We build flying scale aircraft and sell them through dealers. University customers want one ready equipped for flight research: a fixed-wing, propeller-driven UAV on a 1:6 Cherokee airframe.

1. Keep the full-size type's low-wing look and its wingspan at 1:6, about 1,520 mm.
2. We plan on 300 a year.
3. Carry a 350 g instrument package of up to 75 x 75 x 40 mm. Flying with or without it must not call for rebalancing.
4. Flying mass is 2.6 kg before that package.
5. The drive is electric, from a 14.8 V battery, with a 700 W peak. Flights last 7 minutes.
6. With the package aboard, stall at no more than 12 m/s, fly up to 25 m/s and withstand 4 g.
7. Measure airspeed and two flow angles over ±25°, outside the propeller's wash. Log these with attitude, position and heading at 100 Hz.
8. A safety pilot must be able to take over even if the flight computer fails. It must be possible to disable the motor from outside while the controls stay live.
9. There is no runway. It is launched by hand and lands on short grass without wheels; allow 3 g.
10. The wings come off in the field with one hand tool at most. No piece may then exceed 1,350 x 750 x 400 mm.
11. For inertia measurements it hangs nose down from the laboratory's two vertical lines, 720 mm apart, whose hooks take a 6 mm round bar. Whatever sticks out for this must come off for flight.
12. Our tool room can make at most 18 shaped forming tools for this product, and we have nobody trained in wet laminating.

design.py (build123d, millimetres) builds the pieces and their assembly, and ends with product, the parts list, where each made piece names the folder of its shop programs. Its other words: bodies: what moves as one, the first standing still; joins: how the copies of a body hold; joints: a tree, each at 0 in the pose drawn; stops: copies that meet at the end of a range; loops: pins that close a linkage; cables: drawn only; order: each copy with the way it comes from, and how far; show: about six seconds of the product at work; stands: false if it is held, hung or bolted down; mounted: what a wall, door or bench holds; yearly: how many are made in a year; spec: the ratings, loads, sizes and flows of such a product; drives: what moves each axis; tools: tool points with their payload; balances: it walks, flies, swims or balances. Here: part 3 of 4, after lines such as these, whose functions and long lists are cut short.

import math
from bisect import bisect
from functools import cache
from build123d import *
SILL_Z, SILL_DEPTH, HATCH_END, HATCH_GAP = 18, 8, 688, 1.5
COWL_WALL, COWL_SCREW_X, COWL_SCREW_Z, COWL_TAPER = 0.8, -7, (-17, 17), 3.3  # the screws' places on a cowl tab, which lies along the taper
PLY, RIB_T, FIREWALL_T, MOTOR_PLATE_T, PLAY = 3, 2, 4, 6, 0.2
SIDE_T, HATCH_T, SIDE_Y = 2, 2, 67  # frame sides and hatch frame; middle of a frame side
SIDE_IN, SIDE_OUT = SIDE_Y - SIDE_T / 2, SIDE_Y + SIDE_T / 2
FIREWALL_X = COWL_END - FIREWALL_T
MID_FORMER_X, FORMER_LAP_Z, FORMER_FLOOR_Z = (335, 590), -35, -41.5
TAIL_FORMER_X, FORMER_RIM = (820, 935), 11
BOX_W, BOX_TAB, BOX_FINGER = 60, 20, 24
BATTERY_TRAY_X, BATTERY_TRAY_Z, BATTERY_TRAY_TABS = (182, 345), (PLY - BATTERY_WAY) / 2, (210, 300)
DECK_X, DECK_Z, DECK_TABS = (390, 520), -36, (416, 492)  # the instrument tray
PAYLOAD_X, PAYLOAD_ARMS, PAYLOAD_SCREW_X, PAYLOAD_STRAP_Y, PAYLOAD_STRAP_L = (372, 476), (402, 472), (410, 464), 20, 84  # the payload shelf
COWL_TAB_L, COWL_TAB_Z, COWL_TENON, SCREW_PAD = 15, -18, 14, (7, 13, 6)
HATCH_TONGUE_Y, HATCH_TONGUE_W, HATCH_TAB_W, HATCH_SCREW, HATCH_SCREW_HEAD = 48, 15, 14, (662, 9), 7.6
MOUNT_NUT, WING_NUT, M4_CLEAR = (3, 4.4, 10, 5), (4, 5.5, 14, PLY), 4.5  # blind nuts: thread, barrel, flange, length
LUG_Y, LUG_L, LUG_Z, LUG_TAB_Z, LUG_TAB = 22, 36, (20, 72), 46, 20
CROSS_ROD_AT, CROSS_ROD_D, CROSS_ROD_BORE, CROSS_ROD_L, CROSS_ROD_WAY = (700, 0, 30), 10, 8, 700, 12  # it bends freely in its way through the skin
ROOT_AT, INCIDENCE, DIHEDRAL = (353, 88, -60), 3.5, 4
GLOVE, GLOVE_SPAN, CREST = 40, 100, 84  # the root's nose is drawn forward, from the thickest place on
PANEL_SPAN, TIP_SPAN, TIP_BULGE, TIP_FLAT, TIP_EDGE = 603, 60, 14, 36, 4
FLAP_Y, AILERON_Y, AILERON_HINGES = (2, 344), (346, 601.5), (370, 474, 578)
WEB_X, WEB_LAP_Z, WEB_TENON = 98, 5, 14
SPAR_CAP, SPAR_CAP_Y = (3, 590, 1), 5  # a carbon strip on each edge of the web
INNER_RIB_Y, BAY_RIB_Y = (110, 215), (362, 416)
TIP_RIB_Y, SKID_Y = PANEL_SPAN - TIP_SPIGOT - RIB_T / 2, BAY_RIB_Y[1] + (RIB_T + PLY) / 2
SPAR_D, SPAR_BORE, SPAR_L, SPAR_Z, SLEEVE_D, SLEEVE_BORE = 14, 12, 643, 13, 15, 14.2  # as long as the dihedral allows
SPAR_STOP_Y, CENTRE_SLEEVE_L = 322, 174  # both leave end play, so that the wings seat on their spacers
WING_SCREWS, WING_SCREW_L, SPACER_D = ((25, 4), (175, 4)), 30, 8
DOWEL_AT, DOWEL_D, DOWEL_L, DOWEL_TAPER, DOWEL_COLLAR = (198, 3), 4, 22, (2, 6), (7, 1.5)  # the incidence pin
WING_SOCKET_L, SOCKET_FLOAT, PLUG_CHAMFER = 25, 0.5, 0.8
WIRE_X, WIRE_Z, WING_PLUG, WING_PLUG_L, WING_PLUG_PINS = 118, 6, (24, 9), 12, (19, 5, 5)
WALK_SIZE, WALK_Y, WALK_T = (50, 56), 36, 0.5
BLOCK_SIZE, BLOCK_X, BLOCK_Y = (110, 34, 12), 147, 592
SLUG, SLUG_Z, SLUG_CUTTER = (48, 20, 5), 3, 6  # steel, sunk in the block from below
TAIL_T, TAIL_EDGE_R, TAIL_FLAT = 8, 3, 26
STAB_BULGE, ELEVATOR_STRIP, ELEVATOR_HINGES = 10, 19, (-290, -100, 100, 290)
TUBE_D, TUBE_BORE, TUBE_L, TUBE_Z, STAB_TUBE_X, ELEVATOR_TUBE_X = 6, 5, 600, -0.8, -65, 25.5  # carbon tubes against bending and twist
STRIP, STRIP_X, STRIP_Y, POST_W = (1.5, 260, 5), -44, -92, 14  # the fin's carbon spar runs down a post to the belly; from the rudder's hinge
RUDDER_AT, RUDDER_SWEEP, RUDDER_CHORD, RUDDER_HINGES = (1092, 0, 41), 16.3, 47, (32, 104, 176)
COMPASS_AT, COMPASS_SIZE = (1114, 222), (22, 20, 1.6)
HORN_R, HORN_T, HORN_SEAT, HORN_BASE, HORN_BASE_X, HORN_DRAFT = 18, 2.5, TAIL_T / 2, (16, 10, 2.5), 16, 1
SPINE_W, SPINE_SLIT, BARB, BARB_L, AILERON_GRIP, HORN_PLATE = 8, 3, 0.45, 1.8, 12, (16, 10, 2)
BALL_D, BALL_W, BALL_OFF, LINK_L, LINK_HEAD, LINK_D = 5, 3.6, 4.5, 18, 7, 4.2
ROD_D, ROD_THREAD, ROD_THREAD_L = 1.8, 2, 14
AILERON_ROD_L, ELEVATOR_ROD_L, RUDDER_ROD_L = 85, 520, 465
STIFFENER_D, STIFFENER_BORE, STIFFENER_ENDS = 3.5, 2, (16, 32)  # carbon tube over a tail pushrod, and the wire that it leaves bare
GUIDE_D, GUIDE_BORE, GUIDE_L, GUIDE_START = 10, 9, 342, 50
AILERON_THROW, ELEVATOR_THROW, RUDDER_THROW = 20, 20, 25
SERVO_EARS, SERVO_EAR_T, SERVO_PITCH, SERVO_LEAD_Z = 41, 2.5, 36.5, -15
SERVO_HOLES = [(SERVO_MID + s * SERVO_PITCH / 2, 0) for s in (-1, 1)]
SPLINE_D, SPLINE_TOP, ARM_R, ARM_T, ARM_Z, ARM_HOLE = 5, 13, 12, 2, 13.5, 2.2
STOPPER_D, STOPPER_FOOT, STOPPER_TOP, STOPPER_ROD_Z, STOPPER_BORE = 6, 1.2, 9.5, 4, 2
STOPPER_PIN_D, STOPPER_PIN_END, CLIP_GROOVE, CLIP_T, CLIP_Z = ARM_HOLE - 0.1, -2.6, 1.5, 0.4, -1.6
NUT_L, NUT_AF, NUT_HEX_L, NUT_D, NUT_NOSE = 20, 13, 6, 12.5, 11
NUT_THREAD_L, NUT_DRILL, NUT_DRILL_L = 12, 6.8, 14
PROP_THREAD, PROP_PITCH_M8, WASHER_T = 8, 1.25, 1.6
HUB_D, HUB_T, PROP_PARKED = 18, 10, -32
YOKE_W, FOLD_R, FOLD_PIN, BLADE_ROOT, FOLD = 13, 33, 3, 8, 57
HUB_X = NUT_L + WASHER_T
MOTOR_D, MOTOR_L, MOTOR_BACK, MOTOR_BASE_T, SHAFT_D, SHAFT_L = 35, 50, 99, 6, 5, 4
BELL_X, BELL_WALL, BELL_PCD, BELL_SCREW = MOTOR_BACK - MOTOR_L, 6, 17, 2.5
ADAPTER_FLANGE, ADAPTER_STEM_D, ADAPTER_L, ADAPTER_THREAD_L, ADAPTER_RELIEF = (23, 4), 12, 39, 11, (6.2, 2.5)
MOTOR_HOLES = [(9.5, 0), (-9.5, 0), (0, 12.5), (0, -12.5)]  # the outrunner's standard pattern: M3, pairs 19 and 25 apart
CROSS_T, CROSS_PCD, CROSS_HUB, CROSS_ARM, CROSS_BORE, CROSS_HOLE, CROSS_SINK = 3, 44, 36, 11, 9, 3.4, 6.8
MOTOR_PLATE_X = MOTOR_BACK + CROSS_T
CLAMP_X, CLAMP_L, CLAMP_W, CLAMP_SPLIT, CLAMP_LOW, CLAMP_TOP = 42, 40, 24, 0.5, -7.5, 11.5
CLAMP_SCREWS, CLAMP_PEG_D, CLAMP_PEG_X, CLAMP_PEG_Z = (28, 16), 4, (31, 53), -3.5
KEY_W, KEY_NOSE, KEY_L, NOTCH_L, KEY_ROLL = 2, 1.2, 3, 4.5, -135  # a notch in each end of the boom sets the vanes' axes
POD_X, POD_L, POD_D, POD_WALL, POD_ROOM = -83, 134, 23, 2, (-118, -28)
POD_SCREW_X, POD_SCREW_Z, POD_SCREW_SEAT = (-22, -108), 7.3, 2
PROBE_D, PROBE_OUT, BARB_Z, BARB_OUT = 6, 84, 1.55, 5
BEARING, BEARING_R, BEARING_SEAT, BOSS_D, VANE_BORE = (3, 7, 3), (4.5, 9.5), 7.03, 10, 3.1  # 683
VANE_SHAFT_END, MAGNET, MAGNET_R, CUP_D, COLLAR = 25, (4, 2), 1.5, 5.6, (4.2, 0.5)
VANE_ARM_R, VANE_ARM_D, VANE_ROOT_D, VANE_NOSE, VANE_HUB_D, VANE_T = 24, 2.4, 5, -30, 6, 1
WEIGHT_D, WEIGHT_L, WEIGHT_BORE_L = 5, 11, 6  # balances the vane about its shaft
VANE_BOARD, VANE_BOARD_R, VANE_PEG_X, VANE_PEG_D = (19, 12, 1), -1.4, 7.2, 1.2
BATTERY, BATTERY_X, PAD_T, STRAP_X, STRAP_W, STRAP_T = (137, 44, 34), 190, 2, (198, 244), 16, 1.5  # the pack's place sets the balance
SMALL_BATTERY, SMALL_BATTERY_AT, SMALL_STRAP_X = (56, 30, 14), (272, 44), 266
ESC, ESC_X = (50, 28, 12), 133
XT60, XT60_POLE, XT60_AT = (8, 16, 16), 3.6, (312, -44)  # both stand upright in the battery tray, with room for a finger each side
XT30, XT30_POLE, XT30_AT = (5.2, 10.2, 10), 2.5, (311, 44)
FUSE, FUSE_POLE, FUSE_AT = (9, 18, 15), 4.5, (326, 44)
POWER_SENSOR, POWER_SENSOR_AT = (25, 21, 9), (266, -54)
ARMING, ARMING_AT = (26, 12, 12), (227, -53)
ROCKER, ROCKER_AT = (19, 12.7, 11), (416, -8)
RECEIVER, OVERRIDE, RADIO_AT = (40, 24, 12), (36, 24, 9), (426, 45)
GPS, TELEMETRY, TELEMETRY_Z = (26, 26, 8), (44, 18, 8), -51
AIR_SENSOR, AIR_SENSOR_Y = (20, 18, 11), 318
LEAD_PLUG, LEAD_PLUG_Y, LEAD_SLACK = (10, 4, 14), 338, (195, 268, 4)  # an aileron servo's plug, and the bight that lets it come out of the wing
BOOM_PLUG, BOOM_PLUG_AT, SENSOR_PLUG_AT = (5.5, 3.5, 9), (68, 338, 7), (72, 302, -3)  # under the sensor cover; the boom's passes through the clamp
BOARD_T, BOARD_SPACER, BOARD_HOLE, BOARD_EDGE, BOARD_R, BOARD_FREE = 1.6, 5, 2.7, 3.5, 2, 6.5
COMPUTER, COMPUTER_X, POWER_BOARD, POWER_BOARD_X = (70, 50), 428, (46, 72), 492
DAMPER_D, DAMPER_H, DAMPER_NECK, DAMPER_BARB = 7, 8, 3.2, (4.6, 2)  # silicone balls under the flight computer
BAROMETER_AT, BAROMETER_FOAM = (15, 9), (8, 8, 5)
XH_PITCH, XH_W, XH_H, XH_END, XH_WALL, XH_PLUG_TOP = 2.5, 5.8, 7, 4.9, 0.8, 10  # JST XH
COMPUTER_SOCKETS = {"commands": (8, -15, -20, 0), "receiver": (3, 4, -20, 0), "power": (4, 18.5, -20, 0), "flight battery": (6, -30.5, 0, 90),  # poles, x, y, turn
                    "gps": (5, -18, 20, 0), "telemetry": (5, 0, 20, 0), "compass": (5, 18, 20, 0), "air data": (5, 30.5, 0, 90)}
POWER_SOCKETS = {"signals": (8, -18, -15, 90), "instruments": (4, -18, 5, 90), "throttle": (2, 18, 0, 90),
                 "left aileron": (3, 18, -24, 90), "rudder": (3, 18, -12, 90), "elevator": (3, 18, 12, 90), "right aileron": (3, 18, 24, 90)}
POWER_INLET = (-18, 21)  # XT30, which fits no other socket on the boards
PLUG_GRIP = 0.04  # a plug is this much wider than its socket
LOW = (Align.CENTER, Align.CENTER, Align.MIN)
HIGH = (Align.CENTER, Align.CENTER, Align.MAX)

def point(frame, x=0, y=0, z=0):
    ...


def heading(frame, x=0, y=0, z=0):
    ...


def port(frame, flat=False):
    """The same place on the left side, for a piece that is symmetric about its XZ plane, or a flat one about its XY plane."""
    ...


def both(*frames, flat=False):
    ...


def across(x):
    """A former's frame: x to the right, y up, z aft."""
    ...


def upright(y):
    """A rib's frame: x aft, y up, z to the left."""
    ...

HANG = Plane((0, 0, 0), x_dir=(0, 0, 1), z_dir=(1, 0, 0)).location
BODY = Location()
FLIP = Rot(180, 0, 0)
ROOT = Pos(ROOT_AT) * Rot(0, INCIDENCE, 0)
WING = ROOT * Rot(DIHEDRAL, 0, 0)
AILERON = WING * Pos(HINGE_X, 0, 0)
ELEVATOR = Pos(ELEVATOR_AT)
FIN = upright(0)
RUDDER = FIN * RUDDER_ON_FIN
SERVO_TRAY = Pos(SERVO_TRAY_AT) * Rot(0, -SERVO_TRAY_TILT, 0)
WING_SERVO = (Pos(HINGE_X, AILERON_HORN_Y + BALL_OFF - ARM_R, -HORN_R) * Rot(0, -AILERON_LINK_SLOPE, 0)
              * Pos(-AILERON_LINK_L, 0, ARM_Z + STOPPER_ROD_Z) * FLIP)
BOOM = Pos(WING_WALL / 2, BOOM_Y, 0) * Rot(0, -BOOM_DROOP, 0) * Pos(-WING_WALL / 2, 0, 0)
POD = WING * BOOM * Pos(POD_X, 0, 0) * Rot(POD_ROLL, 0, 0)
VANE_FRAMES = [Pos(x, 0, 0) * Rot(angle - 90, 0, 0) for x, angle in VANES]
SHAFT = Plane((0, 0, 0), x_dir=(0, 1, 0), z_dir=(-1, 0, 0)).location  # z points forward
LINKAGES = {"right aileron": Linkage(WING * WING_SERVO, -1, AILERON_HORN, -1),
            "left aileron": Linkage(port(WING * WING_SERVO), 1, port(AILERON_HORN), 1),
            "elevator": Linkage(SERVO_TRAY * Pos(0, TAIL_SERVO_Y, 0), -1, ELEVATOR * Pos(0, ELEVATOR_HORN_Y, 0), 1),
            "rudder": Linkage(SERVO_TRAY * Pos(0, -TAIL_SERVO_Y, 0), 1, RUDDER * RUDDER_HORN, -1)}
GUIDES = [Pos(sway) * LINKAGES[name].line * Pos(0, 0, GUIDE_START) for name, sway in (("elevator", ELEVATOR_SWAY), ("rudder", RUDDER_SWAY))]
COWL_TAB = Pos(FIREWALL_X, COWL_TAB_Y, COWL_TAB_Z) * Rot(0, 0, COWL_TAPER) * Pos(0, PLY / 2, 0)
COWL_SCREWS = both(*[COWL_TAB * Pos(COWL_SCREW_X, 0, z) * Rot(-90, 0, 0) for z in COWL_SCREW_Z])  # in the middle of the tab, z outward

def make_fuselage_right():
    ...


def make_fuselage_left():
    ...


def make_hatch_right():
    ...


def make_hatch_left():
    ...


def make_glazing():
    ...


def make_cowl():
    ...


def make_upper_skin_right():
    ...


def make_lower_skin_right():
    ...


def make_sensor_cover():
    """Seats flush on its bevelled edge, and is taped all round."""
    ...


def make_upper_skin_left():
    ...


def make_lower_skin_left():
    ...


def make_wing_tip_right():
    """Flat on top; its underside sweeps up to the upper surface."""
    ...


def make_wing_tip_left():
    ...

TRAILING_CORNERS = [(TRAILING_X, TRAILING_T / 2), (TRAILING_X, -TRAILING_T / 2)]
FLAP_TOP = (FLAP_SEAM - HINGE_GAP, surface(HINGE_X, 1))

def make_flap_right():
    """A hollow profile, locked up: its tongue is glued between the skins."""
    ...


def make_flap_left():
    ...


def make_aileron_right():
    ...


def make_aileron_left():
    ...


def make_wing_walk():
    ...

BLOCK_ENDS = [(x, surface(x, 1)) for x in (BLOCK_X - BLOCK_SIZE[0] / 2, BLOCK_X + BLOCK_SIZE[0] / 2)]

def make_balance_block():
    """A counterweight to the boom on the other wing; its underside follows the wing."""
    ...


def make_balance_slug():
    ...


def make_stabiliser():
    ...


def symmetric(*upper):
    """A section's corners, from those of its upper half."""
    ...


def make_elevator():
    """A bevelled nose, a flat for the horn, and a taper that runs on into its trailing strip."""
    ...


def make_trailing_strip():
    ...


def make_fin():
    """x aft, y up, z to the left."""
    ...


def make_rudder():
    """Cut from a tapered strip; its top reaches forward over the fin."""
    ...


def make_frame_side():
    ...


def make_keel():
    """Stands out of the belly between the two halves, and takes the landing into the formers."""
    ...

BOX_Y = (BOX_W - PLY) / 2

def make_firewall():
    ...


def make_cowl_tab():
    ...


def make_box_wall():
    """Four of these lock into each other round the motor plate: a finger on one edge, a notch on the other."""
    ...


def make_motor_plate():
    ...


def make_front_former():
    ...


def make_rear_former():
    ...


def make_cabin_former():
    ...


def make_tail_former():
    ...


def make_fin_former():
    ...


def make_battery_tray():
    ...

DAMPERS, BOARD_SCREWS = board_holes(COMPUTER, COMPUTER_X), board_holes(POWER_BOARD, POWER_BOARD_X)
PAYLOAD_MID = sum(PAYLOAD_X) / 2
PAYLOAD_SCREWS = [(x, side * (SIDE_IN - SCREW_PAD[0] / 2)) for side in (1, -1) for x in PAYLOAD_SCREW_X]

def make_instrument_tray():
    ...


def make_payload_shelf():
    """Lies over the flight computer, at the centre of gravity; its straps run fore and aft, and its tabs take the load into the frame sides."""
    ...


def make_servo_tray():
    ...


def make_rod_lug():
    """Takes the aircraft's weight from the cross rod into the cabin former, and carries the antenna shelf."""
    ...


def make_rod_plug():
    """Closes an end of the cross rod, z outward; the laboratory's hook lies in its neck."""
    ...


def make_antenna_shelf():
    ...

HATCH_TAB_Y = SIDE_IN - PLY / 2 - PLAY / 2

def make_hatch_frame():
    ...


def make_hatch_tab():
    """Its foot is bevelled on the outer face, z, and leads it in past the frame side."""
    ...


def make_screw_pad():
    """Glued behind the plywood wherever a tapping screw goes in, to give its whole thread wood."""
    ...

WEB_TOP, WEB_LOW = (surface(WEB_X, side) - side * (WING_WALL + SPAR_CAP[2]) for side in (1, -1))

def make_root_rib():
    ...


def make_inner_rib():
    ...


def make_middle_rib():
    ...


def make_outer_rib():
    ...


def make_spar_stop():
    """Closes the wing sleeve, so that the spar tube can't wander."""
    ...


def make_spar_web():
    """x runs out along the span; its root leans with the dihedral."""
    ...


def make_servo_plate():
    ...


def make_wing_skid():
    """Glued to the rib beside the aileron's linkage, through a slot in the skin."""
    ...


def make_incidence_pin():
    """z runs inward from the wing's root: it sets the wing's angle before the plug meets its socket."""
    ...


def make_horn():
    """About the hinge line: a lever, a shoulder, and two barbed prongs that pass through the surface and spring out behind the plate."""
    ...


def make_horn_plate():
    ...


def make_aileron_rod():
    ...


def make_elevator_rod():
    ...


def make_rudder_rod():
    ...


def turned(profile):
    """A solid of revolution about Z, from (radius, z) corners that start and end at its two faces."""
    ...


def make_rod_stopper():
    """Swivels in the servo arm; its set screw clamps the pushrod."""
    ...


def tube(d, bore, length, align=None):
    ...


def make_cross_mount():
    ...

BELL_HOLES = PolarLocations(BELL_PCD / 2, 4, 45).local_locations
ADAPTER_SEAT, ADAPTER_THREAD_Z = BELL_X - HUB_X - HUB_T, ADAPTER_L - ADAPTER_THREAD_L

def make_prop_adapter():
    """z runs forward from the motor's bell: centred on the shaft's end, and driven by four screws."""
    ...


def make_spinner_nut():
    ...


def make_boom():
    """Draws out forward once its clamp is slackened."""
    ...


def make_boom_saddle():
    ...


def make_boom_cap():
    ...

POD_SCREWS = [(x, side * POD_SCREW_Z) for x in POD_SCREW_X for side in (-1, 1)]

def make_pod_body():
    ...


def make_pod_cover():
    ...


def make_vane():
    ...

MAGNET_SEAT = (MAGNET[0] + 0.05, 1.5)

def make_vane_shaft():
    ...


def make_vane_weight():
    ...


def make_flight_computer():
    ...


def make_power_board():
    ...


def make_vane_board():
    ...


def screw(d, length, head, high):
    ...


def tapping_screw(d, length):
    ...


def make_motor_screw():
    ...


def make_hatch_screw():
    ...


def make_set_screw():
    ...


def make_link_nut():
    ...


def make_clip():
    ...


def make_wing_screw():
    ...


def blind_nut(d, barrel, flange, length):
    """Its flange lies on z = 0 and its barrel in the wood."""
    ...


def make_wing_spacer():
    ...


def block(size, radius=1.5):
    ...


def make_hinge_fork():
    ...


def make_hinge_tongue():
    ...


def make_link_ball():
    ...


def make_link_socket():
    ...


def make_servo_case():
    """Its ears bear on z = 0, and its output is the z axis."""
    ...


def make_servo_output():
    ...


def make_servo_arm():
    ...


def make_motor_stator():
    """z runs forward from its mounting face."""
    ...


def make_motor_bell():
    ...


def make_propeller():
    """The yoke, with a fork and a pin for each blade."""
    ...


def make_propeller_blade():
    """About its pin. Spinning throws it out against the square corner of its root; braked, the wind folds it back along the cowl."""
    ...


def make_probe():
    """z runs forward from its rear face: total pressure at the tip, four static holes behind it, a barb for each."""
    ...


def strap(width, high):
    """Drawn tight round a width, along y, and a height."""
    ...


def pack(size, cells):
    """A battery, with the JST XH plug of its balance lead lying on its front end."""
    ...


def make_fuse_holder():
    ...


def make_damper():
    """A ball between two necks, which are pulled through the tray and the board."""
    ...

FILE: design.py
def make_barometer_foam():
    with BuildPart() as pad:
        Box(*BAROMETER_FOAM, align=LOW)
        Box(4, 4, 1.2, align=LOW, mode=Mode.SUBTRACT)  # where the sensor presses in
    return pad.part


def make_controller():
    with BuildPart() as esc:
        add(block(ESC, 3))
        with Locations((0, 0, ESC[2])), GridLocations(0, 3.5, 1, 6):  # cooling fins
            Box(ESC[0] - 14, 1.8, 4, mode=Mode.SUBTRACT)
    return esc.part


def plug_pair(size, pins):
    """A socket that ends at z = 0, and the plug beyond it, whose nose enters the socket."""
    with BuildPart() as socket:
        Box(*size[0], align=HIGH)
        Box(*pins, align=HIGH, mode=Mode.SUBTRACT)
    with BuildPart() as plug:
        Box(*size[1], align=LOW)
        Box(pins[0] + PLUG_GRIP, *pins[1:], align=HIGH)
    return socket.part, plug.part


def wing_connector():
    """Mouth and nose are chamfered, and the socket floats in the frame side between a flange and two barbs."""
    socket_body, plug_body = plug_pair([(*WING_PLUG, WING_SOCKET_L), (*WING_PLUG, WING_PLUG_L)], WING_PLUG_PINS)
    half, inside = WING_PLUG[1] / 2, SIDE_IN - ROOT_AT[1]
    with BuildPart() as socket:
        add(socket_body)
        chamfer(socket.faces().sort_by(Axis.Z)[-1].inner_wires()[0].edges(), PLUG_CHAMFER)
        with Locations((0, 0, SIDE_OUT - ROOT_AT[1])):
            Box(WING_PLUG[0] + 4, WING_PLUG[1] + 4, 1.5, align=LOW)
        with BuildSketch(Plane.YZ):
            Polygon(*[(y, z) for z, y in symmetric((inside, half + SOCKET_FLOAT + 0.7), (-WING_SOCKET_L, half))], align=None)
        extrude(amount=3, both=True)
    with BuildPart() as plug:
        add(plug_body)
        chamfer(plug.faces().sort_by(Axis.Z)[0].edges(), PLUG_CHAMFER)
    return socket.part, plug.part


def xh_length(poles):
    return (poles - 1) * XH_PITCH + XH_END


def board_socket(poles):
    with BuildPart() as socket:
        Box(xh_length(poles), XH_W, XH_H, align=LOW)
        with Locations((0, 0, 2)):
            Box(xh_length(poles) - 2 * XH_WALL, XH_W - 2 * XH_WALL, XH_H, align=LOW, mode=Mode.SUBTRACT)
            with Locations((0, XH_W / 2)):
                Box(XH_PITCH, 2 * XH_WALL, XH_H, align=LOW, mode=Mode.SUBTRACT)  # key
    return socket.part


def lead_plug(poles):
    with BuildPart() as plug:
        with Locations((0, 0, 2)):
            Box(xh_length(poles) - 2 * XH_WALL + PLUG_GRIP, XH_W - 2 * XH_WALL, XH_PLUG_TOP - 2, align=LOW)
            with Locations((0, XH_W / 2 - XH_WALL)):
                Box(XH_PITCH - 0.2, 2 * XH_WALL, XH_PLUG_TOP - 2, align=LOW)
    return plug.part


def make_rocker():
    with BuildPart() as switch:
        Box(*ROCKER, align=HIGH)
        Box(21, 15, 2, align=LOW)
        with BuildSketch(Plane.XZ):
            Polygon((-8.3, 2), (8.3, 2), (8.3, 5), (-8.3, 3), align=None)
        extrude(amount=5, both=True)
        with Locations((-3.5, 0, -ROCKER[2]), (3.5, 0, -ROCKER[2])):
            Box(0.8, 4.8, 6, align=HIGH)
    return switch.part


def make_compass():
    with BuildPart() as module:
        add(block(COMPASS_SIZE))
        with Locations((0, 0, COMPASS_SIZE[2])):
            Box(4, 4, 1, align=LOW)
            with Locations((-7, 0)):
                Box(3, 11, 2.5, align=LOW)
    return module.part


def make_air_sensor():
    with BuildPart() as sensor:
        add(block((*AIR_SENSOR[:2], 1.6)))
        Box(12, 12, AIR_SENSOR[2], align=LOW)
        with Locations(*[Pos(6, side * 3, AIR_SENSOR[2] - 2.5) * Rot(0, 90, 0) for side in (-1, 1)]):
            Cylinder(1, BARB_OUT, align=LOW)
    return sensor.part


def make_telemetry():
    with BuildPart() as radio:
        add(block(TELEMETRY))
        with Locations((0, 4, TELEMETRY[2])):
            Cylinder(2, 70, align=LOW)  # whip aerial
    return radio.part


# Where the copies lie, in the aircraft frame

def on_shaft(x):
    return SHAFT * Pos(0, 0, -x)


def on_root(x, z, y=0):
    """On the right wing's root, z outward."""
    return ROOT * Pos(x, y, z) * Rot(-90, 0, 0)


def on_left_side(x, z):
    return Pos(x, -SIDE_OUT, z) * Rot(90, 0, 0)


def lying_on(a, b, y):
    """Midway between two points of a wing section, z up from the line through them."""
    return Pos((a[0] + b[0]) / 2, y, (a[1] + b[1]) / 2) * Rot(0, math.degrees(math.atan2(a[1] - b[1], b[0] - a[0])), 0)


LINKS = list(LINKAGES.values())
GRIPS = (AILERON_GRIP, AILERON_GRIP, TAIL_T, TAIL_T)
HINGES = [*both(*[AILERON * Pos(0, y, 0) for y in AILERON_HINGES]), *[ELEVATOR * Pos(0, y, 0) for y in ELEVATOR_HINGES], *[RUDDER * Pos(0, y, 0) for y in RUDDER_HINGES]]
BOX_WALLS = [Rot(90 * k, 0, 0) * Pos(MOTOR_PLATE_X + MOTOR_PLATE_T, 0, BOX_Y) for k in range(4)]
CROSS_HOLES = PolarLocations(CROSS_PCD / 2, 4, 45).local_locations
SPAR = on_root(CREST, SPAR_Z, -ROOT_AT[1])
WING_PLUGS = both(on_root(WIRE_X, WIRE_Z))
TRAY_TOP, DECK_TOP = BATTERY_TRAY_Z + PLY / 2, DECK_Z + PLY / 2
COMPUTER_FRAME, POWER_FRAME = Pos(COMPUTER_X, 0, DECK_TOP + DAMPER_H), Pos(POWER_BOARD_X, 0, DECK_TOP + BOARD_SPACER)
SOCKETS = {name: (poles, frame * Pos(x, y, BOARD_T) * Rot(0, 0, turn))
           for frame, sockets in ((COMPUTER_FRAME, COMPUTER_SOCKETS), (POWER_FRAME, POWER_SOCKETS)) for name, (poles, x, y, turn) in sockets.items()}
SOCKETS_OF = {poles: [name for name in SOCKETS if SOCKETS[name][0] == poles] for poles in (2, 3, 4, 5, 6, 8)}
XT60_FRAME = Pos(*XT60_AT, TRAY_TOP - PLY + XT60[2])
XT30_FRAMES = [Pos(*XT30_AT, TRAY_TOP - PLY + XT30[2]), POWER_FRAME * Pos(*POWER_INLET, BOARD_T + XT30[2])]
PAYLOAD_Z = SILL_Z - PLY / 2
BALANCE = port(WING * lying_on(*BLOCK_ENDS, BLOCK_Y))
PROPELLER = on_shaft(HUB_X + HUB_T) * Rot(0, 0, PROP_PARKED)
FOLD_PINS = [PROPELLER * Rot(0, 0, turn) * Pos(FOLD_R, 0, HUB_T / 2) for turn in (0, 180)]
SHELF = Pos(HATCH_END + PLY + LUG_L / 2, 0, LUG_Z[1] + PLY / 2)
AIR_SENSOR_FRAME = WING * Plane((WEB_X - RIB_T / 2, AIR_SENSOR_Y, WEB_LAP_Z), x_dir=(0, 1, 0), z_dir=(-1, 0, 0)).location
VANE_AXES = [POD * frame for frame in VANE_FRAMES]
CLAMP = WING * BOOM
HATCH_SCREWS = both(Pos(HATCH_SCREW[0], 0, HATCH_SCREW[1]) * Rot(-90, 0, 0))
SPAR_CAPS = both(*[WING * Pos(WEB_X, SPAR_CAP_Y + SPAR_CAP[1] / 2, z) for z in (WEB_TOP, WEB_LOW - SPAR_CAP[2])])
LEAD_PLUGS = [*both(WING * Pos(WIRE_X, LEAD_PLUG_Y, WIRE_Z) * Rot(-90, 0, 0)), WING * Pos(SENSOR_PLUG_AT) * Rot(-90, 0, 0)]
BOOM_PLUG_FRAME = WING * Pos(BOOM_PLUG_AT) * Rot(-90, 0, 0)
SCREW_PADS = [*[link.servo * Pos(*at, -PLY / 2) for link in LINKS for at in SERVO_HOLES], *[Pos(*at, DECK_Z) for at in BOARD_SCREWS],  # the middle of the plywood
              *COWL_SCREWS, *[Pos(*at, PAYLOAD_Z) * Rot(0, 0, 90) for at in PAYLOAD_SCREWS]]

if __name__ == "__main__":
    side, box_wall, cowl_tab, lug, hatch_tab, rod_plug = make_frame_side(), make_box_wall(), make_cowl_tab(), make_rod_lug(), make_hatch_tab(), make_rod_plug()
    root_rib, inner_rib, middle_rib, outer_rib = make_root_rib(), make_inner_rib(), make_middle_rib(), make_outer_rib()
    web, servo_plate, horn, horn_plate = make_spar_web(), make_servo_plate(), make_horn(), make_horn_plate()
    fork, tongue, ball, socket, stopper = make_hinge_fork(), make_hinge_tongue(), make_link_ball(), make_link_socket(), make_rod_stopper()
    servo_case, servo_output, servo_arm, aileron_rod = make_servo_case(), make_servo_output(), make_servo_arm(), make_aileron_rod()
    vane, vane_shaft, vane_weight, vane_board = make_vane(), make_vane_shaft(), make_vane_weight(), make_vane_board()
    short_screw, long_screw, clamp_screw = tapping_screw(2.2, 6.5), tapping_screw(2.2, 13), tapping_screw(2.9, 19)
    screw_pad, board_screw, cowl_screw, hatch_screw = make_screw_pad(), tapping_screw(2.2, 16), tapping_screw(2.2, 9.5), make_hatch_screw()
    arm_screw, link_screw, mount_screw, bell_screw = screw(2, 6, 4, 1.6), screw(2, 12, 3.8, 2), screw(3, 10, 5.5, 3), screw(BELL_SCREW, 8, 4.5, 2.5)
    motor_screw, set_screw, wing_screw, link_nut, clip = make_motor_screw(), make_set_screw(), make_wing_screw(), make_link_nut(), make_clip()
    mount_nut, wing_nut, spar_cap, skid, dowel = blind_nut(*MOUNT_NUT), blind_nut(*WING_NUT), block(SPAR_CAP, 0.2), make_wing_skid(), make_incidence_pin()
    battery_strap, payload_strap = strap(BATTERY[1], BATTERY[2] + PAD_T + PLY), strap(PAYLOAD_STRAP_L, PLY)
    blade, damper, tail_tube = make_propeller_blade(), make_damper(), tube(TUBE_D, TUBE_BORE, TUBE_L)
    elevator_stiffener, rudder_stiffener = (tube(STIFFENER_D, STIFFENER_BORE, length - sum(STIFFENER_ENDS), LOW) for length in (ELEVATOR_ROD_L, RUDDER_ROD_L))
    guide, wing_sleeve = tube(GUIDE_D, GUIDE_BORE, GUIDE_L, LOW), tube(SLEEVE_D, SLEEVE_BORE, SPAR_STOP_Y + PLY - ROOT_AT[1], LOW)
    wing_spacer, board_spacer, spar_stop = make_wing_spacer(), tube(5, BOARD_HOLE, BOARD_SPACER, LOW), make_spar_stop()
    inner_ring, outer_ring, magnet = tube(4.3, BEARING[0], BEARING[2], LOW), tube(BEARING[1], 4.4, BEARING[2], LOW), turned([(MAGNET[0] / 2, 0), (MAGNET[0] / 2, MAGNET[1])])
    wing_socket, wing_plug = wing_connector()
    battery_socket, battery_plug = plug_pair([XT60] * 2, (6, 13, 7))
    supply_socket, supply_plug = plug_pair([XT30] * 2, (3.6, 8.6, 6))
    boom_socket, boom_plug = plug_pair([BOOM_PLUG] * 2, (4, 2, 5))
    arming_socket, arming_key = plug_pair([ARMING, (18, 9, 24)], (13, 6, 7))
    servo_socket, servo_plug = plug_pair([LEAD_PLUG, (8, 2.6, 6)], (8, 2.6, 8))
    sockets, plugs = ({poles: make(poles) for poles in SOCKETS_OF} for make in (board_socket, lead_plug))
    assembly = Compound(children=[
        HANG * make_fuselage_right(),  # Fuselage right-1
        HANG * make_fuselage_left(),  # Fuselage left-1
        HANG * make_hatch_right(),  # Hatch right-1
        HANG * make_hatch_left(),  # Hatch left-1
        HANG * make_glazing(),  # Glazing-1
        HANG * Pos(0, 0, SILL_Z + HATCH_T / 2) * make_hatch_frame(),  # Hatch frame-1
        *[HANG * at * Pos(0, 0, HATCH_TAB_Y) * Rot(0, 0, turn) * hatch_tab for at, turn in zip(HATCH_SCREWS, (180, 0))],  # Hatch tab

        *[HANG * at * Pos(0, 0, SIDE_OUT) * hatch_screw for at in HATCH_SCREWS],  # Hatch screw
        *[HANG * at * Pos(0, 0, HATCH_TAB_Y - PLY / 2) * FLIP * wing_nut for at in HATCH_SCREWS],  # Hatch nut
        HANG * make_cowl(),  # Cowl-1
        *[HANG * at * cowl_tab for at in both(COWL_TAB * upright(0), flat=True)],  # Cowl tab
        *[HANG * at * Pos(0, 0, PLY / 2 + COWL_WALL + 0.1) * cowl_screw for at in COWL_SCREWS],  # Cowl screw
        *[HANG * at * Pos(0, 0, -(PLY + SCREW_PAD[2]) / 2) * screw_pad for at in SCREW_PADS],  # Screw pad
        *[HANG * upright(s * SIDE_Y) * side for s in (1, -1)],  # Frame side
        HANG * across(FIREWALL_X + FIREWALL_T / 2) * make_firewall(),  # Firewall-1
        HANG * across(MID_FORMER_X[0]) * make_front_former(),  # Front former-1
        HANG * across(MID_FORMER_X[1]) * make_rear_former(),  # Rear former-1
        HANG * upright(0) * make_keel(),  # Keel-1
        HANG * across(HATCH_END + PLY / 2) * make_cabin_former(),  # Cabin former-1
        HANG * across(TAIL_FORMER_X[0]) * make_tail_former(),  # Tail former-1
        HANG * across(TAIL_FORMER_X[1]) * make_fin_former(),  # Fin former-1
        HANG * Pos(0, 0, BATTERY_TRAY_Z) * make_battery_tray(),  # Battery tray-1
        HANG * Pos(0, 0, DECK_Z) * make_instrument_tray(),  # Instrument tray-1
        HANG * Pos(0, 0, PAYLOAD_Z) * make_payload_shelf(),  # Payload shelf-1
        *[HANG * Pos(*at, SILL_Z) * cowl_screw for at in PAYLOAD_SCREWS],  # Shelf screw
        *[HANG * Pos(PAYLOAD_MID, s * PAYLOAD_STRAP_Y, SILL_Z - PLY) * Rot(0, 0, 90) * payload_strap for s in (1, -1)],  # Payload strap
        HANG * SERVO_TRAY * Pos(0, 0, -PLY / 2) * make_servo_tray(),  # Servo tray-1
        *[HANG * Pos(HATCH_END + PLY, 0, 0) * upright(s * LUG_Y) * lug for s in (1, -1)],  # Rod lug
        HANG * SHELF * make_antenna_shelf(),  # Antenna shelf-1
        HANG * Pos(CROSS_ROD_AT) * Rot(90, 0, 0) * tube(CROSS_ROD_D, CROSS_ROD_BORE, CROSS_ROD_L),  # Cross rod-1
        *[HANG * at * rod_plug for at in both(Pos(CROSS_ROD_AT) * Pos(0, CROSS_ROD_L / 2, 0) * Rot(-90, 0, 0))],  # Rod plug
        *[HANG * at * box_wall for at in BOX_WALLS],  # Box wall
        HANG * across(MOTOR_PLATE_X + MOTOR_PLATE_T / 2) * make_motor_plate(),  # Motor plate-1
        *[HANG * across(MOTOR_PLATE_X + MOTOR_PLATE_T) * at * mount_nut for at in CROSS_HOLES],  # Mount nut
        HANG * across(MOTOR_BACK + CROSS_T / 2) * make_cross_mount(),  # Cross mount-1
        *[HANG * on_shaft(MOTOR_BACK) * at * mount_screw for at in CROSS_HOLES],  # Mount screw
        *[HANG * across(MOTOR_PLATE_X) * Pos(at) * motor_screw for at in MOTOR_HOLES],  # Motor screw
        HANG * on_shaft(MOTOR_BACK) * make_motor_stator(),  # Motor stator-1
        HANG * on_shaft(MOTOR_BACK) * make_motor_bell(),  # Motor bell-1
        HANG * on_shaft(BELL_X) * make_prop_adapter(),  # Prop adapter-1
        *[HANG * on_shaft(BELL_X - ADAPTER_FLANGE[1]) * at * bell_screw for at in BELL_HOLES],  # Adapter screw
        HANG * PROPELLER * make_propeller(),  # Propeller-1
        *[HANG * at * blade for at in FOLD_PINS],  # Propeller blade
        HANG * on_shaft(HUB_X) * tube(16, 8.4, WASHER_T, LOW),  # Prop washer-1
        HANG * on_shaft(NUT_L) * make_spinner_nut(),  # Spinner nut-1
        HANG * SPAR * tube(SPAR_D, SPAR_BORE, SPAR_L),  # Spar tube-1
        HANG * SPAR * tube(SLEEVE_D, SLEEVE_BORE, CENTRE_SLEEVE_L),  # Centre sleeve-1
        *[HANG * at * wing_sleeve for at in both(on_root(CREST, SPAR_Z))],  # Wing sleeve
        *[HANG * at * spar_stop for at in both(SPAR * Pos(0, 0, SPAR_STOP_Y + PLY / 2))],  # Spar stop
        *[HANG * at * wing_spacer for at in both(*[on_root(*spot) * FLIP for spot in (*WING_SCREWS, DOWEL_AT)])],  # Wing spacer
        *[HANG * at * dowel for at in both(on_root(*DOWEL_AT) * FLIP)],  # Incidence pin
        *[HANG * at * wing_screw for at in both(*[on_root(*spot, SIDE_IN - ROOT_AT[1]) * FLIP for spot in WING_SCREWS])],  # Wing screw
        *[HANG * at * wing_nut for at in both(*[on_root(*spot, PLY) for spot in WING_SCREWS])],  # Wing blind nut
        *[HANG * at * wing_socket for at in WING_PLUGS],  # Wing socket
        *[HANG * at * wing_plug for at in WING_PLUGS],  # Wing plug
        HANG * WING * make_upper_skin_right(),  # Upper skin right-1
        HANG * WING * make_lower_skin_right(),  # Lower skin right-1
        HANG * WING * make_sensor_cover(),  # Sensor cover-1
        HANG * port(WING) * make_upper_skin_left(),  # Upper skin left-1
        HANG * port(WING) * make_lower_skin_left(),  # Lower skin left-1
        HANG * WING * Pos(0, PANEL_SPAN, 0) * make_wing_tip_right(),  # Wing tip right-1
        HANG * port(WING * Pos(0, PANEL_SPAN, 0)) * make_wing_tip_left(),  # Wing tip left-1
        HANG * AILERON * make_flap_right(),  # Flap right-1
        HANG * port(AILERON) * make_flap_left(),  # Flap left-1
        HANG * AILERON * make_aileron_right(),  # Aileron right-1
        HANG * port(AILERON) * make_aileron_left(),  # Aileron left-1
        HANG * AILERON * lying_on(FLAP_TOP, TRAILING_CORNERS[0], WALK_Y) * Pos(0, 0, WALK_T / 2) * make_wing_walk(),  # Wing walk-1
        HANG * BALANCE * make_balance_block(),  # Balance block-1
        HANG * BALANCE * Pos(0, 0, SLUG_Z) * make_balance_slug(),  # Balance slug-1
        *[HANG * at * skid for at in both(WING * upright(SKID_Y), flat=True)],  # Wing skid
        *[HANG * at * root_rib for at in both(ROOT * upright(PLY / 2), flat=True)],  # Root rib
        *[HANG * at * inner_rib for at in both(WING * upright(INNER_RIB_Y[0]), flat=True)],  # Inner rib
        *[HANG * at * middle_rib for at in both(WING * upright(INNER_RIB_Y[1]), flat=True)],  # Middle rib
        *[HANG * at * outer_rib for at in both(*[WING * upright(y) for y in (*BAY_RIB_Y, TIP_RIB_Y)], flat=True)],  # Outer rib
        *[HANG * at * web for at in both(WING * across(WEB_X), flat=True)],  # Spar web
        *[HANG * at * spar_cap for at in SPAR_CAPS],  # Spar cap
        *[HANG * at * servo_plate for at in both(WING * WING_SERVO * Pos(0, 0, -PLY / 2), flat=True)],  # Servo plate
        HANG * ELEVATOR * make_stabiliser(),  # Stabiliser-1
        HANG * ELEVATOR * make_elevator(),  # Elevator-1
        HANG * ELEVATOR * make_trailing_strip(),  # Trailing strip-1
        *[HANG * ELEVATOR * Pos(x, 0, TUBE_Z) * Rot(90, 0, 0) * tail_tube for x in (STAB_TUBE_X, ELEVATOR_TUBE_X)],  # Tail tube
        HANG * FIN * make_fin(),  # Fin-1
        HANG * RUDDER * Pos(STRIP_X, STRIP_Y + STRIP[1] / 2, TAIL_T / 2 - STRIP[2]) * block(STRIP, 0.2),  # Carbon strip-1
        HANG * RUDDER * make_rudder(),  # Rudder-1
        *[HANG * at * fork for at in HINGES],  # Hinge fork
        *[HANG * at * tongue for at in HINGES],  # Hinge tongue
        *[HANG * link.horn * horn for link in LINKS],  # Horn
        *[HANG * link.horn * Pos(HORN_BASE_X, 0, HORN_SEAT - grip) * FLIP * horn_plate for link, grip in zip(LINKS, GRIPS)],  # Horn plate
        *[HANG * link.ball * ball for link in LINKS],  # Link ball
        *[HANG * link.link * socket for link in LINKS],  # Link socket
        *[HANG * link.ball * Pos(0, 0, BALL_W / 2) * link_screw for link in LINKS],  # Link screw
        *[HANG * link.ball * Pos(0, 0, -BALL_OFF - HORN_T / 2) * FLIP * link_nut for link in LINKS],  # Link nut
        *[HANG * link.rod * aileron_rod for link in LINKS[:2]],  # Aileron rod
        HANG * LINKAGES["elevator"].rod * make_elevator_rod(),  # Elevator rod-1
        HANG * LINKAGES["rudder"].rod * make_rudder_rod(),  # Rudder rod-1
        HANG * LINKAGES["elevator"].rod * Pos(0, 0, STIFFENER_ENDS[0]) * elevator_stiffener,  # Elevator rod tube-1
        HANG * LINKAGES["rudder"].rod * Pos(0, 0, STIFFENER_ENDS[0]) * rudder_stiffener,  # Rudder rod tube-1
        *[HANG * at * guide for at in GUIDES],  # Rod guide
        *[HANG * link.stopper * stopper for link in LINKS],  # Rod stopper
        *[HANG * link.stopper * Pos(0, 0, STOPPER_ROD_Z + ROD_D / 2 + 4) * set_screw for link in LINKS],  # Set screw
        *[HANG * link.stopper * Pos(0, 0, CLIP_Z) * clip for link in LINKS],  # Stopper clip
        *[HANG * link.servo * servo_case for link in LINKS],  # Servo case
        *[HANG * link.arm * servo_output for link in LINKS],  # Servo output
        *[HANG * link.arm * servo_arm for link in LINKS],  # Servo arm
        *[HANG * link.arm * Pos(0, 0, ARM_Z + ARM_T / 2) * arm_screw for link in LINKS],  # Arm screw
        *[HANG * link.servo * Pos(*at, SERVO_EAR_T) * long_screw for link in LINKS for at in SERVO_HOLES],  # Servo screw
        *[HANG * at * servo_socket for at in LEAD_PLUGS],  # Servo lead socket
        *[HANG * at * servo_plug for at in LEAD_PLUGS],  # Servo lead plug
        HANG * BOOM_PLUG_FRAME * boom_socket,  # Boom socket-1
        HANG * BOOM_PLUG_FRAME * boom_plug,  # Boom plug-1
        HANG * CLAMP * make_boom_saddle(),  # Boom saddle-1
        HANG * CLAMP * make_boom_cap(),  # Boom cap-1
        *[HANG * CLAMP * Pos(CLAMP_X, 0, CLAMP_TOP) * at * clamp_screw for at in GridLocations(*CLAMP_SCREWS, 2, 2).local_locations],  # Clamp screw
        HANG * CLAMP * Rot(KEY_ROLL, 0, 0) * make_boom(),  # Boom-1
        HANG * POD * make_pod_body(),  # Pod body-1
        HANG * POD * make_pod_cover(),  # Pod cover-1
        *[HANG * POD * Pos(x, -POD_SCREW_SEAT, z) * Rot(90, 0, 0) * short_screw for x, z in POD_SCREWS],  # Pod screw
        HANG * POD * Pos(POD_ROOM[0], 0, 0) * Rot(0, -90, 0) * make_probe(),  # Pitot probe-1
        *[HANG * at * vane for at in VANE_AXES],  # Vane
        *[HANG * at * vane_shaft for at in VANE_AXES],  # Vane shaft
        *[HANG * at * Pos(VANE_NOSE + WEIGHT_BORE_L, 0, VANE_ARM_R) * Rot(0, -90, 0) * vane_weight for at in VANE_AXES],  # Vane weight
        *[HANG * at * Pos(0, 0, MAGNET_R + MAGNET_SEAT[1] - MAGNET[1]) * magnet for at in VANE_AXES],  # Vane magnet
        *[HANG * at * Pos(0, 0, r) * inner_ring for at in VANE_AXES for r in BEARING_R],  # Bearing inner ring
        *[HANG * at * Pos(0, 0, r) * outer_ring for at in VANE_AXES for r in BEARING_R],  # Bearing outer ring
        *[HANG * at * Pos(0, 0, VANE_BOARD_R - VANE_BOARD[2]) * vane_board for at in VANE_AXES],  # Vane board
        HANG * AIR_SENSOR_FRAME * make_air_sensor(),  # Pressure sensor-1
        HANG * Pos(BATTERY_X, 0, TRAY_TOP) * block((BATTERY[0] - 30, BATTERY[1] - 4, PAD_T)),  # Battery pad-1
        HANG * Pos(BATTERY_X, 0, TRAY_TOP + PAD_T) * pack(BATTERY, 4),  # Flight battery-1
        *[HANG * Pos(x, 0, TRAY_TOP - PLY) * battery_strap for x in STRAP_X],  # Battery strap
        HANG * Pos(*SMALL_BATTERY_AT, TRAY_TOP) * block((*SMALL_BATTERY[:2], PAD_T)),  # Small pad-1
        HANG * Pos(*SMALL_BATTERY_AT, TRAY_TOP + PAD_T) * pack(SMALL_BATTERY, 2),  # Avionics battery-1
        HANG * Pos(SMALL_STRAP_X, SMALL_BATTERY_AT[1], TRAY_TOP - PLY) * strap(SMALL_BATTERY[1], SMALL_BATTERY[2] + PAD_T + PLY),  # Small strap-1
        *[HANG * at * supply_socket for at in XT30_FRAMES],  # Supply socket
        *[HANG * at * supply_plug for at in XT30_FRAMES],  # Supply plug
        HANG * Pos(*FUSE_AT, BATTERY_TRAY_Z) * make_fuse_holder(),  # Fuse holder-1
        HANG * Pos(POWER_SENSOR_AT[0], -SIDE_IN, POWER_SENSOR_AT[1]) * Rot(-90, 0, 0) * block(POWER_SENSOR),  # Power sensor-1
        HANG * Pos(ESC_X, 0, -BOX_W / 2) * FLIP * make_controller(),  # Speed controller-1
        HANG * XT60_FRAME * battery_socket,  # Battery socket-1
        HANG * XT60_FRAME * battery_plug,  # Battery plug-1
        HANG * on_left_side(*ARMING_AT) * arming_socket,  # Arming socket-1
        HANG * on_left_side(*ARMING_AT) * arming_key,  # Arming plug-1
        HANG * on_left_side(*ROCKER_AT) * make_rocker(),  # Avionics switch-1
        HANG * COMPUTER_FRAME * make_flight_computer(),  # Flight computer-1
        *[HANG * Pos(*at, DECK_TOP) * damper for at in DAMPERS],  # Damper
        HANG * COMPUTER_FRAME * Pos(*BAROMETER_AT, BOARD_T) * make_barometer_foam(),  # Barometer foam-1
        HANG * POWER_FRAME * make_power_board(),  # Power board-1
        *[HANG * Pos(*at, DECK_TOP) * board_spacer for at in BOARD_SCREWS],  # Board spacer
        *[HANG * Pos(*at, DECK_TOP + BOARD_SPACER + BOARD_T) * board_screw for at in BOARD_SCREWS],  # Board screw
        *[HANG * SOCKETS[name][1] * sockets[2] for name in SOCKETS_OF[2]],  # Socket 2 pole
        *[HANG * SOCKETS[name][1] * sockets[3] for name in SOCKETS_OF[3]],  # Socket 3 pole
        *[HANG * SOCKETS[name][1] * sockets[4] for name in SOCKETS_OF[4]],  # Socket 4 pole
        *[HANG * SOCKETS[name][1] * sockets[5] for name in SOCKETS_OF[5]],  # Socket 5 pole
        *[HANG * SOCKETS[name][1] * sockets[6] for name in SOCKETS_OF[6]],  # Socket 6 pole
        *[HANG * SOCKETS[name][1] * sockets[8] for name in SOCKETS_OF[8]],  # Socket 8 pole
        *[HANG * SOCKETS[name][1] * plugs[2] for name in SOCKETS_OF[2]],  # Plug 2 pole
        *[HANG * SOCKETS[name][1] * plugs[3] for name in SOCKETS_OF[3]],  # Plug 3 pole
        *[HANG * SOCKETS[name][1] * plugs[4] for name in SOCKETS_OF[4]],  # Plug 4 pole
        *[HANG * SOCKETS[name][1] * plugs[5] for name in SOCKETS_OF[5]],  # Plug 5 pole
        *[HANG * SOCKETS[name][1] * plugs[6] for name in SOCKETS_OF[6]],  # Plug 6 pole
        *[HANG * SOCKETS[name][1] * plugs[8] for name in SOCKETS_OF[8]],  # Plug 8 pole
        HANG * Pos(*RADIO_AT, DECK_TOP) * block(RECEIVER),  # Receiver-1
        HANG * Pos(RADIO_AT[0], -RADIO_AT[1], DECK_TOP) * block(OVERRIDE),  # Override switch-1
        HANG * SHELF * Pos(0, 0, PLY / 2) * block(GPS),  # Satellite receiver-1
        HANG * across(MID_FORMER_X[1] + PLY / 2) * Pos(0, TELEMETRY_Z) * make_telemetry(),  # Telemetry radio-1
        HANG * Pos(COMPASS_AT[0], TAIL_T / 2, COMPASS_AT[1]) * Rot(-90, 0, 0) * make_compass(),  # Magnetometer-1
    ])


# The product

def place(frame, x=0, y=0, z=0):
    return [round(v, 3) for v in point(HANG * frame, x, y, z)]


def way(frame, x=0, y=0, z=0):
    return [round(v, 5) for v in heading(HANG * frame, x, y, z)]


def copies(name, *numbers):
    return [f"{name}-{k}" for k in numbers]


def each(name, count):
    return copies(name, *range(1, count + 1))


def made(name, material, finish, **more):
    return {name: {"folder": name.lower().replace(" ", "_"), "material": material, "finish": finish, **more}}


def unit(what, material, finish, grams, **more):
    return {"bought": what, "material": material, "finish": finish, "grams": grams, **more}


def thread(d, pitch, start, end, male=False):
    return {"male": male, "d": d, "pitch": pitch, "from": list(start), "to": list(end)}


def joined(how, first, *others):
    return [[first, other, how] for other in others]


def put(names, frame=BODY, coming=None, travel=0):
    step = {"put": [names] if isinstance(names, str) else names}
    return {**step, "from": way(frame, *coming), "travel": travel} if coming else step


def moved(names, frame, *moves):
    """Put in by several straight moves, given from its place outward."""
    return {**put(names), "path": [[travel * v for v in way(frame, *coming)] for coming, travel in moves]}


def group(name, steps, *arrival):
    return [{"group": name, "steps": steps}, put("@" + name, *arrival)]


FORE, AFT, RIGHT, LEFT, UP, DOWN = (-1, 0, 0), (1, 0, 0), (0, 1, 0), (0, -1, 0), (0, 0, 1), (0, 0, -1)
HANDS = (("right", 1), ("left", -1))
FOAM_PIECES = ["Stabiliser", "Elevator", "Fin", "Rudder", "Sensor cover"] + [f"{name} {hand}" for name in ("Fuselage", "Hatch", "Upper skin", "Lower skin", "Flap", "Aileron") for hand, _ in HANDS]
PLYWOOD_PIECES = ["Frame side", "Firewall", "Front former", "Rear former", "Cabin former", "Tail former", "Fin former", "Battery tray", "Instrument tray",
                  "Servo tray", "Rod lug", "Antenna shelf", "Box wall", "Motor plate", "Cowl tab", "Hatch frame", "Hatch tab", "Screw pad", "Keel", "Payload shelf",
                  "Root rib", "Inner rib", "Middle rib", "Outer rib", "Spar web", "Spar stop", "Servo plate", "Wing skid"]
MOTOR = "brushless outrunner motor 3550, 900 KV, 14.8 V, 45 A, shaft 5"
SERVO = "hobby servo mini 20 g, metal gears, 5 V, 0.35 N m, 0.13 s"
HINGE, BALL_LINK, WING_CONNECTOR = "hinge point 3 mm, nylon with steel pin", "ball link M2, nylon with brass ball", "wing connector, 9 pole, keyed, floating snap-in socket, 3 A"
BATTERY_CONNECTOR, ARMING_UNIT = "XT60 battery connector, polarised, 60 A", "arming plug with panel socket, XT60 loop with 50 A fuse link"
SUPPLY_CONNECTOR, BOOM_CONNECTOR = "XT30 battery connector, polarised, 15 A", "micro lead connector, 4 pole, keyed, 1 A"
FOLDING_PROPELLER = "folding propeller 11 x 6 inch, two blades on an aluminium yoke 66, bore 8"
SERVO_CONNECTOR, TEE_NUT = "servo lead connector, 3 pole, keyed, 3 A", "tee nut M4 x 4, four prongs, steel"
ROD_END = [thread(ROD_THREAD, 0.4, (0, 0, 0), (0, 0, ROD_THREAD_L), True)]

pieces = {
    **{name: made(name, "foam", "white plastic")[name] for name in FOAM_PIECES},
    **made("Wing tip right", "foam", "#1f3fae plastic"), **made("Wing tip left", "foam", "#1f3fae plastic"),
    **{name: made(name, "plywood", "plywood")[name] for name in PLYWOOD_PIECES},
    **made("Cowl", "ABS", "white plastic"), **made("Glazing", "PETG", "#33363a plastic"),
    **made("Wing walk", "rubber EPDM", "black rubber"), **made("Balance block", "pine", "pine"), **made("Balance slug", "stainless steel 304", "stainless steel"),
    **made("Incidence pin", "aluminium 6061-T6", "aluminium"), **made("Rod plug", "aluminium 6061-T6", "aluminium"), **made("Boom", "aluminium 6061-T6", "black anodised"),
    **made("Cross mount", "aluminium 6061-T6", "black anodised"),
    **made("Prop adapter", "aluminium 7075-T6", "aluminium", threads=[thread(PROP_THREAD, PROP_PITCH_M8, (0, 0, ADAPTER_THREAD_Z), (0, 0, ADAPTER_L), True)]),
    **made("Spinner nut", "aluminium 6061-T6", "aluminium", threads=[thread(PROP_THREAD, PROP_PITCH_M8, (0, 0, 0), (0, 0, NUT_THREAD_L))]),
    **made("Horn", "PA6", "#f0c830 plastic"), **made("Horn plate", "PA6", "white plastic"),
    **{name: made(name, "stainless steel 304", "stainless steel", threads=ROD_END)[name] for name in ("Aileron rod", "Elevator rod", "Rudder rod")},
    **made("Rod stopper", "brass C360", "brass"),
    **made("Boom saddle", "PA12", "white plastic"), **made("Boom cap", "PA12", "white plastic"),
    **made("Pod body", "PA12", "#f4481e plastic"), **made("Pod cover", "PA12", "#f4481e plastic"), **made("Vane", "PA12", "white plastic"),
    **made("Vane shaft", "stainless steel 303", "stainless steel"), **made("Vane weight", "brass C360", "brass"),
    **made("Flight computer", "FR4", "red plastic"), **made("Power board", "FR4", "green plastic"), **made("Vane board", "FR4", "green plastic"),
    "Motor stator": unit(MOTOR, "aluminium and copper", "copper", 88, threads=[thread(3, 0.5, (*at, 0), (*at, MOTOR_BASE_T)) for at in MOTOR_HOLES]),
    "Motor bell": unit(MOTOR, "aluminium and steel", "black anodised", 72,
                       threads=[thread(BELL_SCREW, 0.45, point(at, z=MOTOR_L), point(at, z=MOTOR_L - BELL_WALL)) for at in BELL_HOLES]),
    "Propeller": unit(FOLDING_PROPELLER, "aluminium", "aluminium", 16), "Propeller blade": unit(FOLDING_PROPELLER, "PA6-GF30", "#55544e plastic", 7.5),
    "Speed controller": unit("brushless speed controller 60 A, 4 cells, with brake, low-voltage and heat cut-off, and bullet plugs", "aluminium", "black anodised", 63),
    "Flight battery": unit("lithium polymer pack 4S 14.8 V 4000 mAh 30 C, with balance lead", "lithium polymer", "#2858a8 plastic", 400),
    "Avionics battery": unit("lithium polymer pack 2S 7.4 V 900 mAh 25 C, with balance lead", "lithium polymer", "#2858a8 plastic", 48),
    "Power sensor": unit("voltage and current sensor module 18 V 90 A, analogue outputs to 3.3 V", "FR4", "black plastic", 12),
    "Fuse holder": unit("panel fuse holder with mini blade fuse 7.5 A", "PA6", "black plastic", 3),
    "Supply socket": unit(SUPPLY_CONNECTOR, "PA6", "yellow plastic", 1), "Supply plug": unit(SUPPLY_CONNECTOR, "PA6", "yellow plastic", 1),
    "Small strap": unit("hook-and-loop battery strap 16 x 130", "fabric", "black fabric", 2),
    "Payload strap": unit("hook-and-loop strap 16 x 300", "fabric", "black fabric", 4),
    "Damper": unit("anti-vibration ball for flight controllers, 7 x 8, necks 3.2", "silicone", "#2858a8 rubber", 0.4),
    "Barometer foam": unit("open-cell foam pad 8 x 8 x 5, self-adhesive", "foam", "black fabric", 0.02),
    "Battery pad": unit("hook-and-loop pad 107 x 40, self-adhesive", "fabric", "black fabric", 3),
    "Small pad": unit("hook-and-loop pad 56 x 30, self-adhesive", "fabric", "black fabric", 1),
    "Battery strap": unit("hook-and-loop battery strap 16 x 200", "fabric", "black fabric", 3),
    "Battery socket": unit(BATTERY_CONNECTOR, "PA6", "yellow plastic", 3.5), "Battery plug": unit(BATTERY_CONNECTOR, "PA6", "yellow plastic", 3.5),
    "Arming socket": unit(ARMING_UNIT, "PA6", "black plastic", 5), "Arming plug": unit(ARMING_UNIT, "PA6", "red plastic", 5),
    "Avionics switch": {"bought": "SWITCH rocker"},
    "Receiver": unit("radio control receiver 2.4 GHz, 8 channels, 5 V, with failsafe", "ABS", "black plastic", 12),
    "Override switch": unit("servo signal multiplexer, 6 channels, 5 V", "FR4", "green plastic", 7),
    "Satellite receiver": unit("GPS module with patch antenna, 5 V", "ceramic", "#c8b088 plastic", 12),
    "Telemetry radio": unit("telemetry radio 900 MHz 100 mW, 5 V, with whip aerial", "ABS", "black plastic", 12),
    "Magnetometer": unit("three-axis magnetometer module, I2C, 5 V", "FR4", "#8c1c1c plastic", 2),
    "Pressure sensor": unit("differential pressure sensor module 2 kPa, 5 V", "FR4", "black plastic", 4),
    "Pitot probe": unit("pitot-static probe 6 x 100", "aluminium", "aluminium", 6),
    "Wing socket": unit(WING_CONNECTOR, "PA6", "green plastic", 4), "Wing plug": unit(WING_CONNECTOR, "PA6", "green plastic", 3),
    **{f"Socket {poles} pole": unit(f"JST XH board socket, {poles} pole, 3 A", "PA6", "white plastic", poles / 10) for poles in SOCKETS_OF},
    **{f"Plug {poles} pole": unit(f"JST XH crimp plug, {poles} pole, 3 A", "PA6", "white plastic", poles / 10) for poles in SOCKETS_OF},
    "Servo case": unit(SERVO, "PA6-GF30", "black plastic", 18.5),
    "Servo output": unit(SERVO, "brass", "brass", 1.2, threads=[thread(2, 0.4, (0, 0, SPLINE_TOP), (0, 0, SPLINE_TOP - 6))]),
    "Servo arm": unit("servo arm, 25 teeth, 12 mm", "PA6", "white plastic", 0.3),
    "Hinge fork": unit(HINGE, "PA6", "white plastic", 0.15), "Hinge tongue": unit(HINGE, "PA6", "white plastic", 0.12),
    "Link ball": unit(BALL_LINK, "brass", "brass", 0.5),
    "Link socket": unit(BALL_LINK, "PA6", "black plastic", 0.3, threads=[thread(ROD_THREAD, 0.4, (-LINK_L, 0, 0), (1 - LINK_HEAD, 0, 0))]),
    "Rod guide": unit("pushrod guide tube 10 x 9", "PA6", "#d8ccb0 plastic", 6),
    "Spar tube": unit("carbon fibre tube 14 x 12", "carbon fibre", "black plastic", 41),
    "Centre sleeve": unit("glass fibre sleeve 15 x 14.2, 174 long", "glass fibre", "#c8c89c plastic", 6),
    "Wing sleeve": unit("glass fibre sleeve 15 x 14.2, 237 long", "glass fibre", "#c8c89c plastic", 8),
    "Cross rod": unit("carbon fibre tube 10 x 8", "carbon fibre", "#4a4238 plastic", 30),
    "Carbon strip": unit("carbon fibre strip 5 x 1.5", "carbon fibre", "black plastic", 3),
    "Tail tube": unit("carbon fibre tube 6 x 5, wrapped", "carbon fibre", "black plastic", 8),
    "Elevator rod tube": unit("carbon fibre tube 3.5 x 2, 472 long", "carbon fibre", "black plastic", 4.7),
    "Rudder rod tube": unit("carbon fibre tube 3.5 x 2, 417 long", "carbon fibre", "black plastic", 4.2),
    "Trailing strip": unit("balsa trailing-edge strip 19 x 7", "balsa", "pine", 9),
    "Boom socket": unit(BOOM_CONNECTOR, "PA6", "white plastic", 0.2), "Boom plug": unit(BOOM_CONNECTOR, "PA6", "white plastic", 0.2),
    "Spar cap": unit("carbon fibre strip 3 x 1", "carbon fibre", "black plastic", 2.7),
    "Servo lead socket": unit(SERVO_CONNECTOR, "PA6", "black plastic", 0.6), "Servo lead plug": unit(SERVO_CONNECTOR, "PA6", "black plastic", 0.4),
    "Wing spacer": unit("aluminium round spacer M4 x 20, plain, outside 8", "aluminium", "aluminium", 1.9),
    "Board spacer": unit("round spacer M2.5 x 5, bore 2.7, outside 5, nylon", "PA6", "white plastic", 0.08),
    "Wing screw": unit("knurled thumb screw M4 x 30, with collar, head 16 x 9.5", "aluminium", "aluminium", 3.7, threads=[thread(4, 0.7, (0, 0, 0), (0, 0, -WING_SCREW_L), True)]),
    **{name: unit(TEE_NUT, "mild steel", "zinc steel", 1.4, threads=[thread(4, 0.7, (0, 0, -PLY), (0, 0, 1))]) for name in ("Wing blind nut", "Hatch nut")},

    "Mount nut": unit("tee nut M3 x 6, four prongs, steel", "mild steel", "zinc steel", 0.9, threads=[thread(3, 0.5, (0, 0, -5), (0, 0, 1))]),
    "Hatch screw": {"bought": "ISO7380 M4x8"}, "Cowl screw": {"bought": "TAPPING 2.2x9.5"}, "Servo screw": {"bought": "TAPPING 2.2x13"},
    "Board screw": {"bought": "TAPPING 2.2x16"}, "Pod screw": {"bought": "TAPPING 2.2x6.5"}, "Shelf screw": {"bought": "TAPPING 2.2x9.5"},
    "Clamp screw": {"bought": "TAPPING 2.9x19"}, "Link screw": {"bought": "ISO4762 M2x12"}, "Link nut": {"bought": "ISO10511 M2"},
    # These five go in with medium thread locker; the motor's drive tightens the spinner nut
    "Mount screw": {"bought": "ISO4762 M3x10"}, "Adapter screw": {"bought": "ISO4762 M2.5x8"}, "Motor screw": {"bought": "ISO10642 M3x8"},
    "Arm screw": {"bought": "ISO7045 M2x6"}, "Set screw": {"bought": "ISO4026 M3x4"},
    "Vane magnet": unit("disc magnet 4 x 2, neodymium, magnetised across its diameter", "neodymium", "chrome", 0.19),
    "Stopper clip": {"bought": "DIN6799 1.5"}, "Prop washer": {"bought": "ISO7089 M8"}, "Bearing inner ring": {"bought": "BEARING 683"}, "Bearing outer ring": {"bought": "BEARING 683"},
}

# Each control surface: its name, its foam, its pushrod, its hinge line, the numbers of its hinges, and its throw
SURFACES = [("right aileron", "Aileron right-1", "Aileron rod-1", AILERON, (1, 2, 3), AILERON_THROW),
            ("left aileron", "Aileron left-1", "Aileron rod-2", port(AILERON), (4, 5, 6), AILERON_THROW),
            ("elevator", "Elevator-1", "Elevator rod-1", ELEVATOR, (7, 8, 9, 10), ELEVATOR_THROW),
            ("rudder", "Rudder-1", "Rudder rod-1", RUDDER, (11, 12, 13), RUDDER_THROW)]
VANE_NAMES = ("upper vane", "lower vane")
LEVERAGE = HORN_R / ARM_R
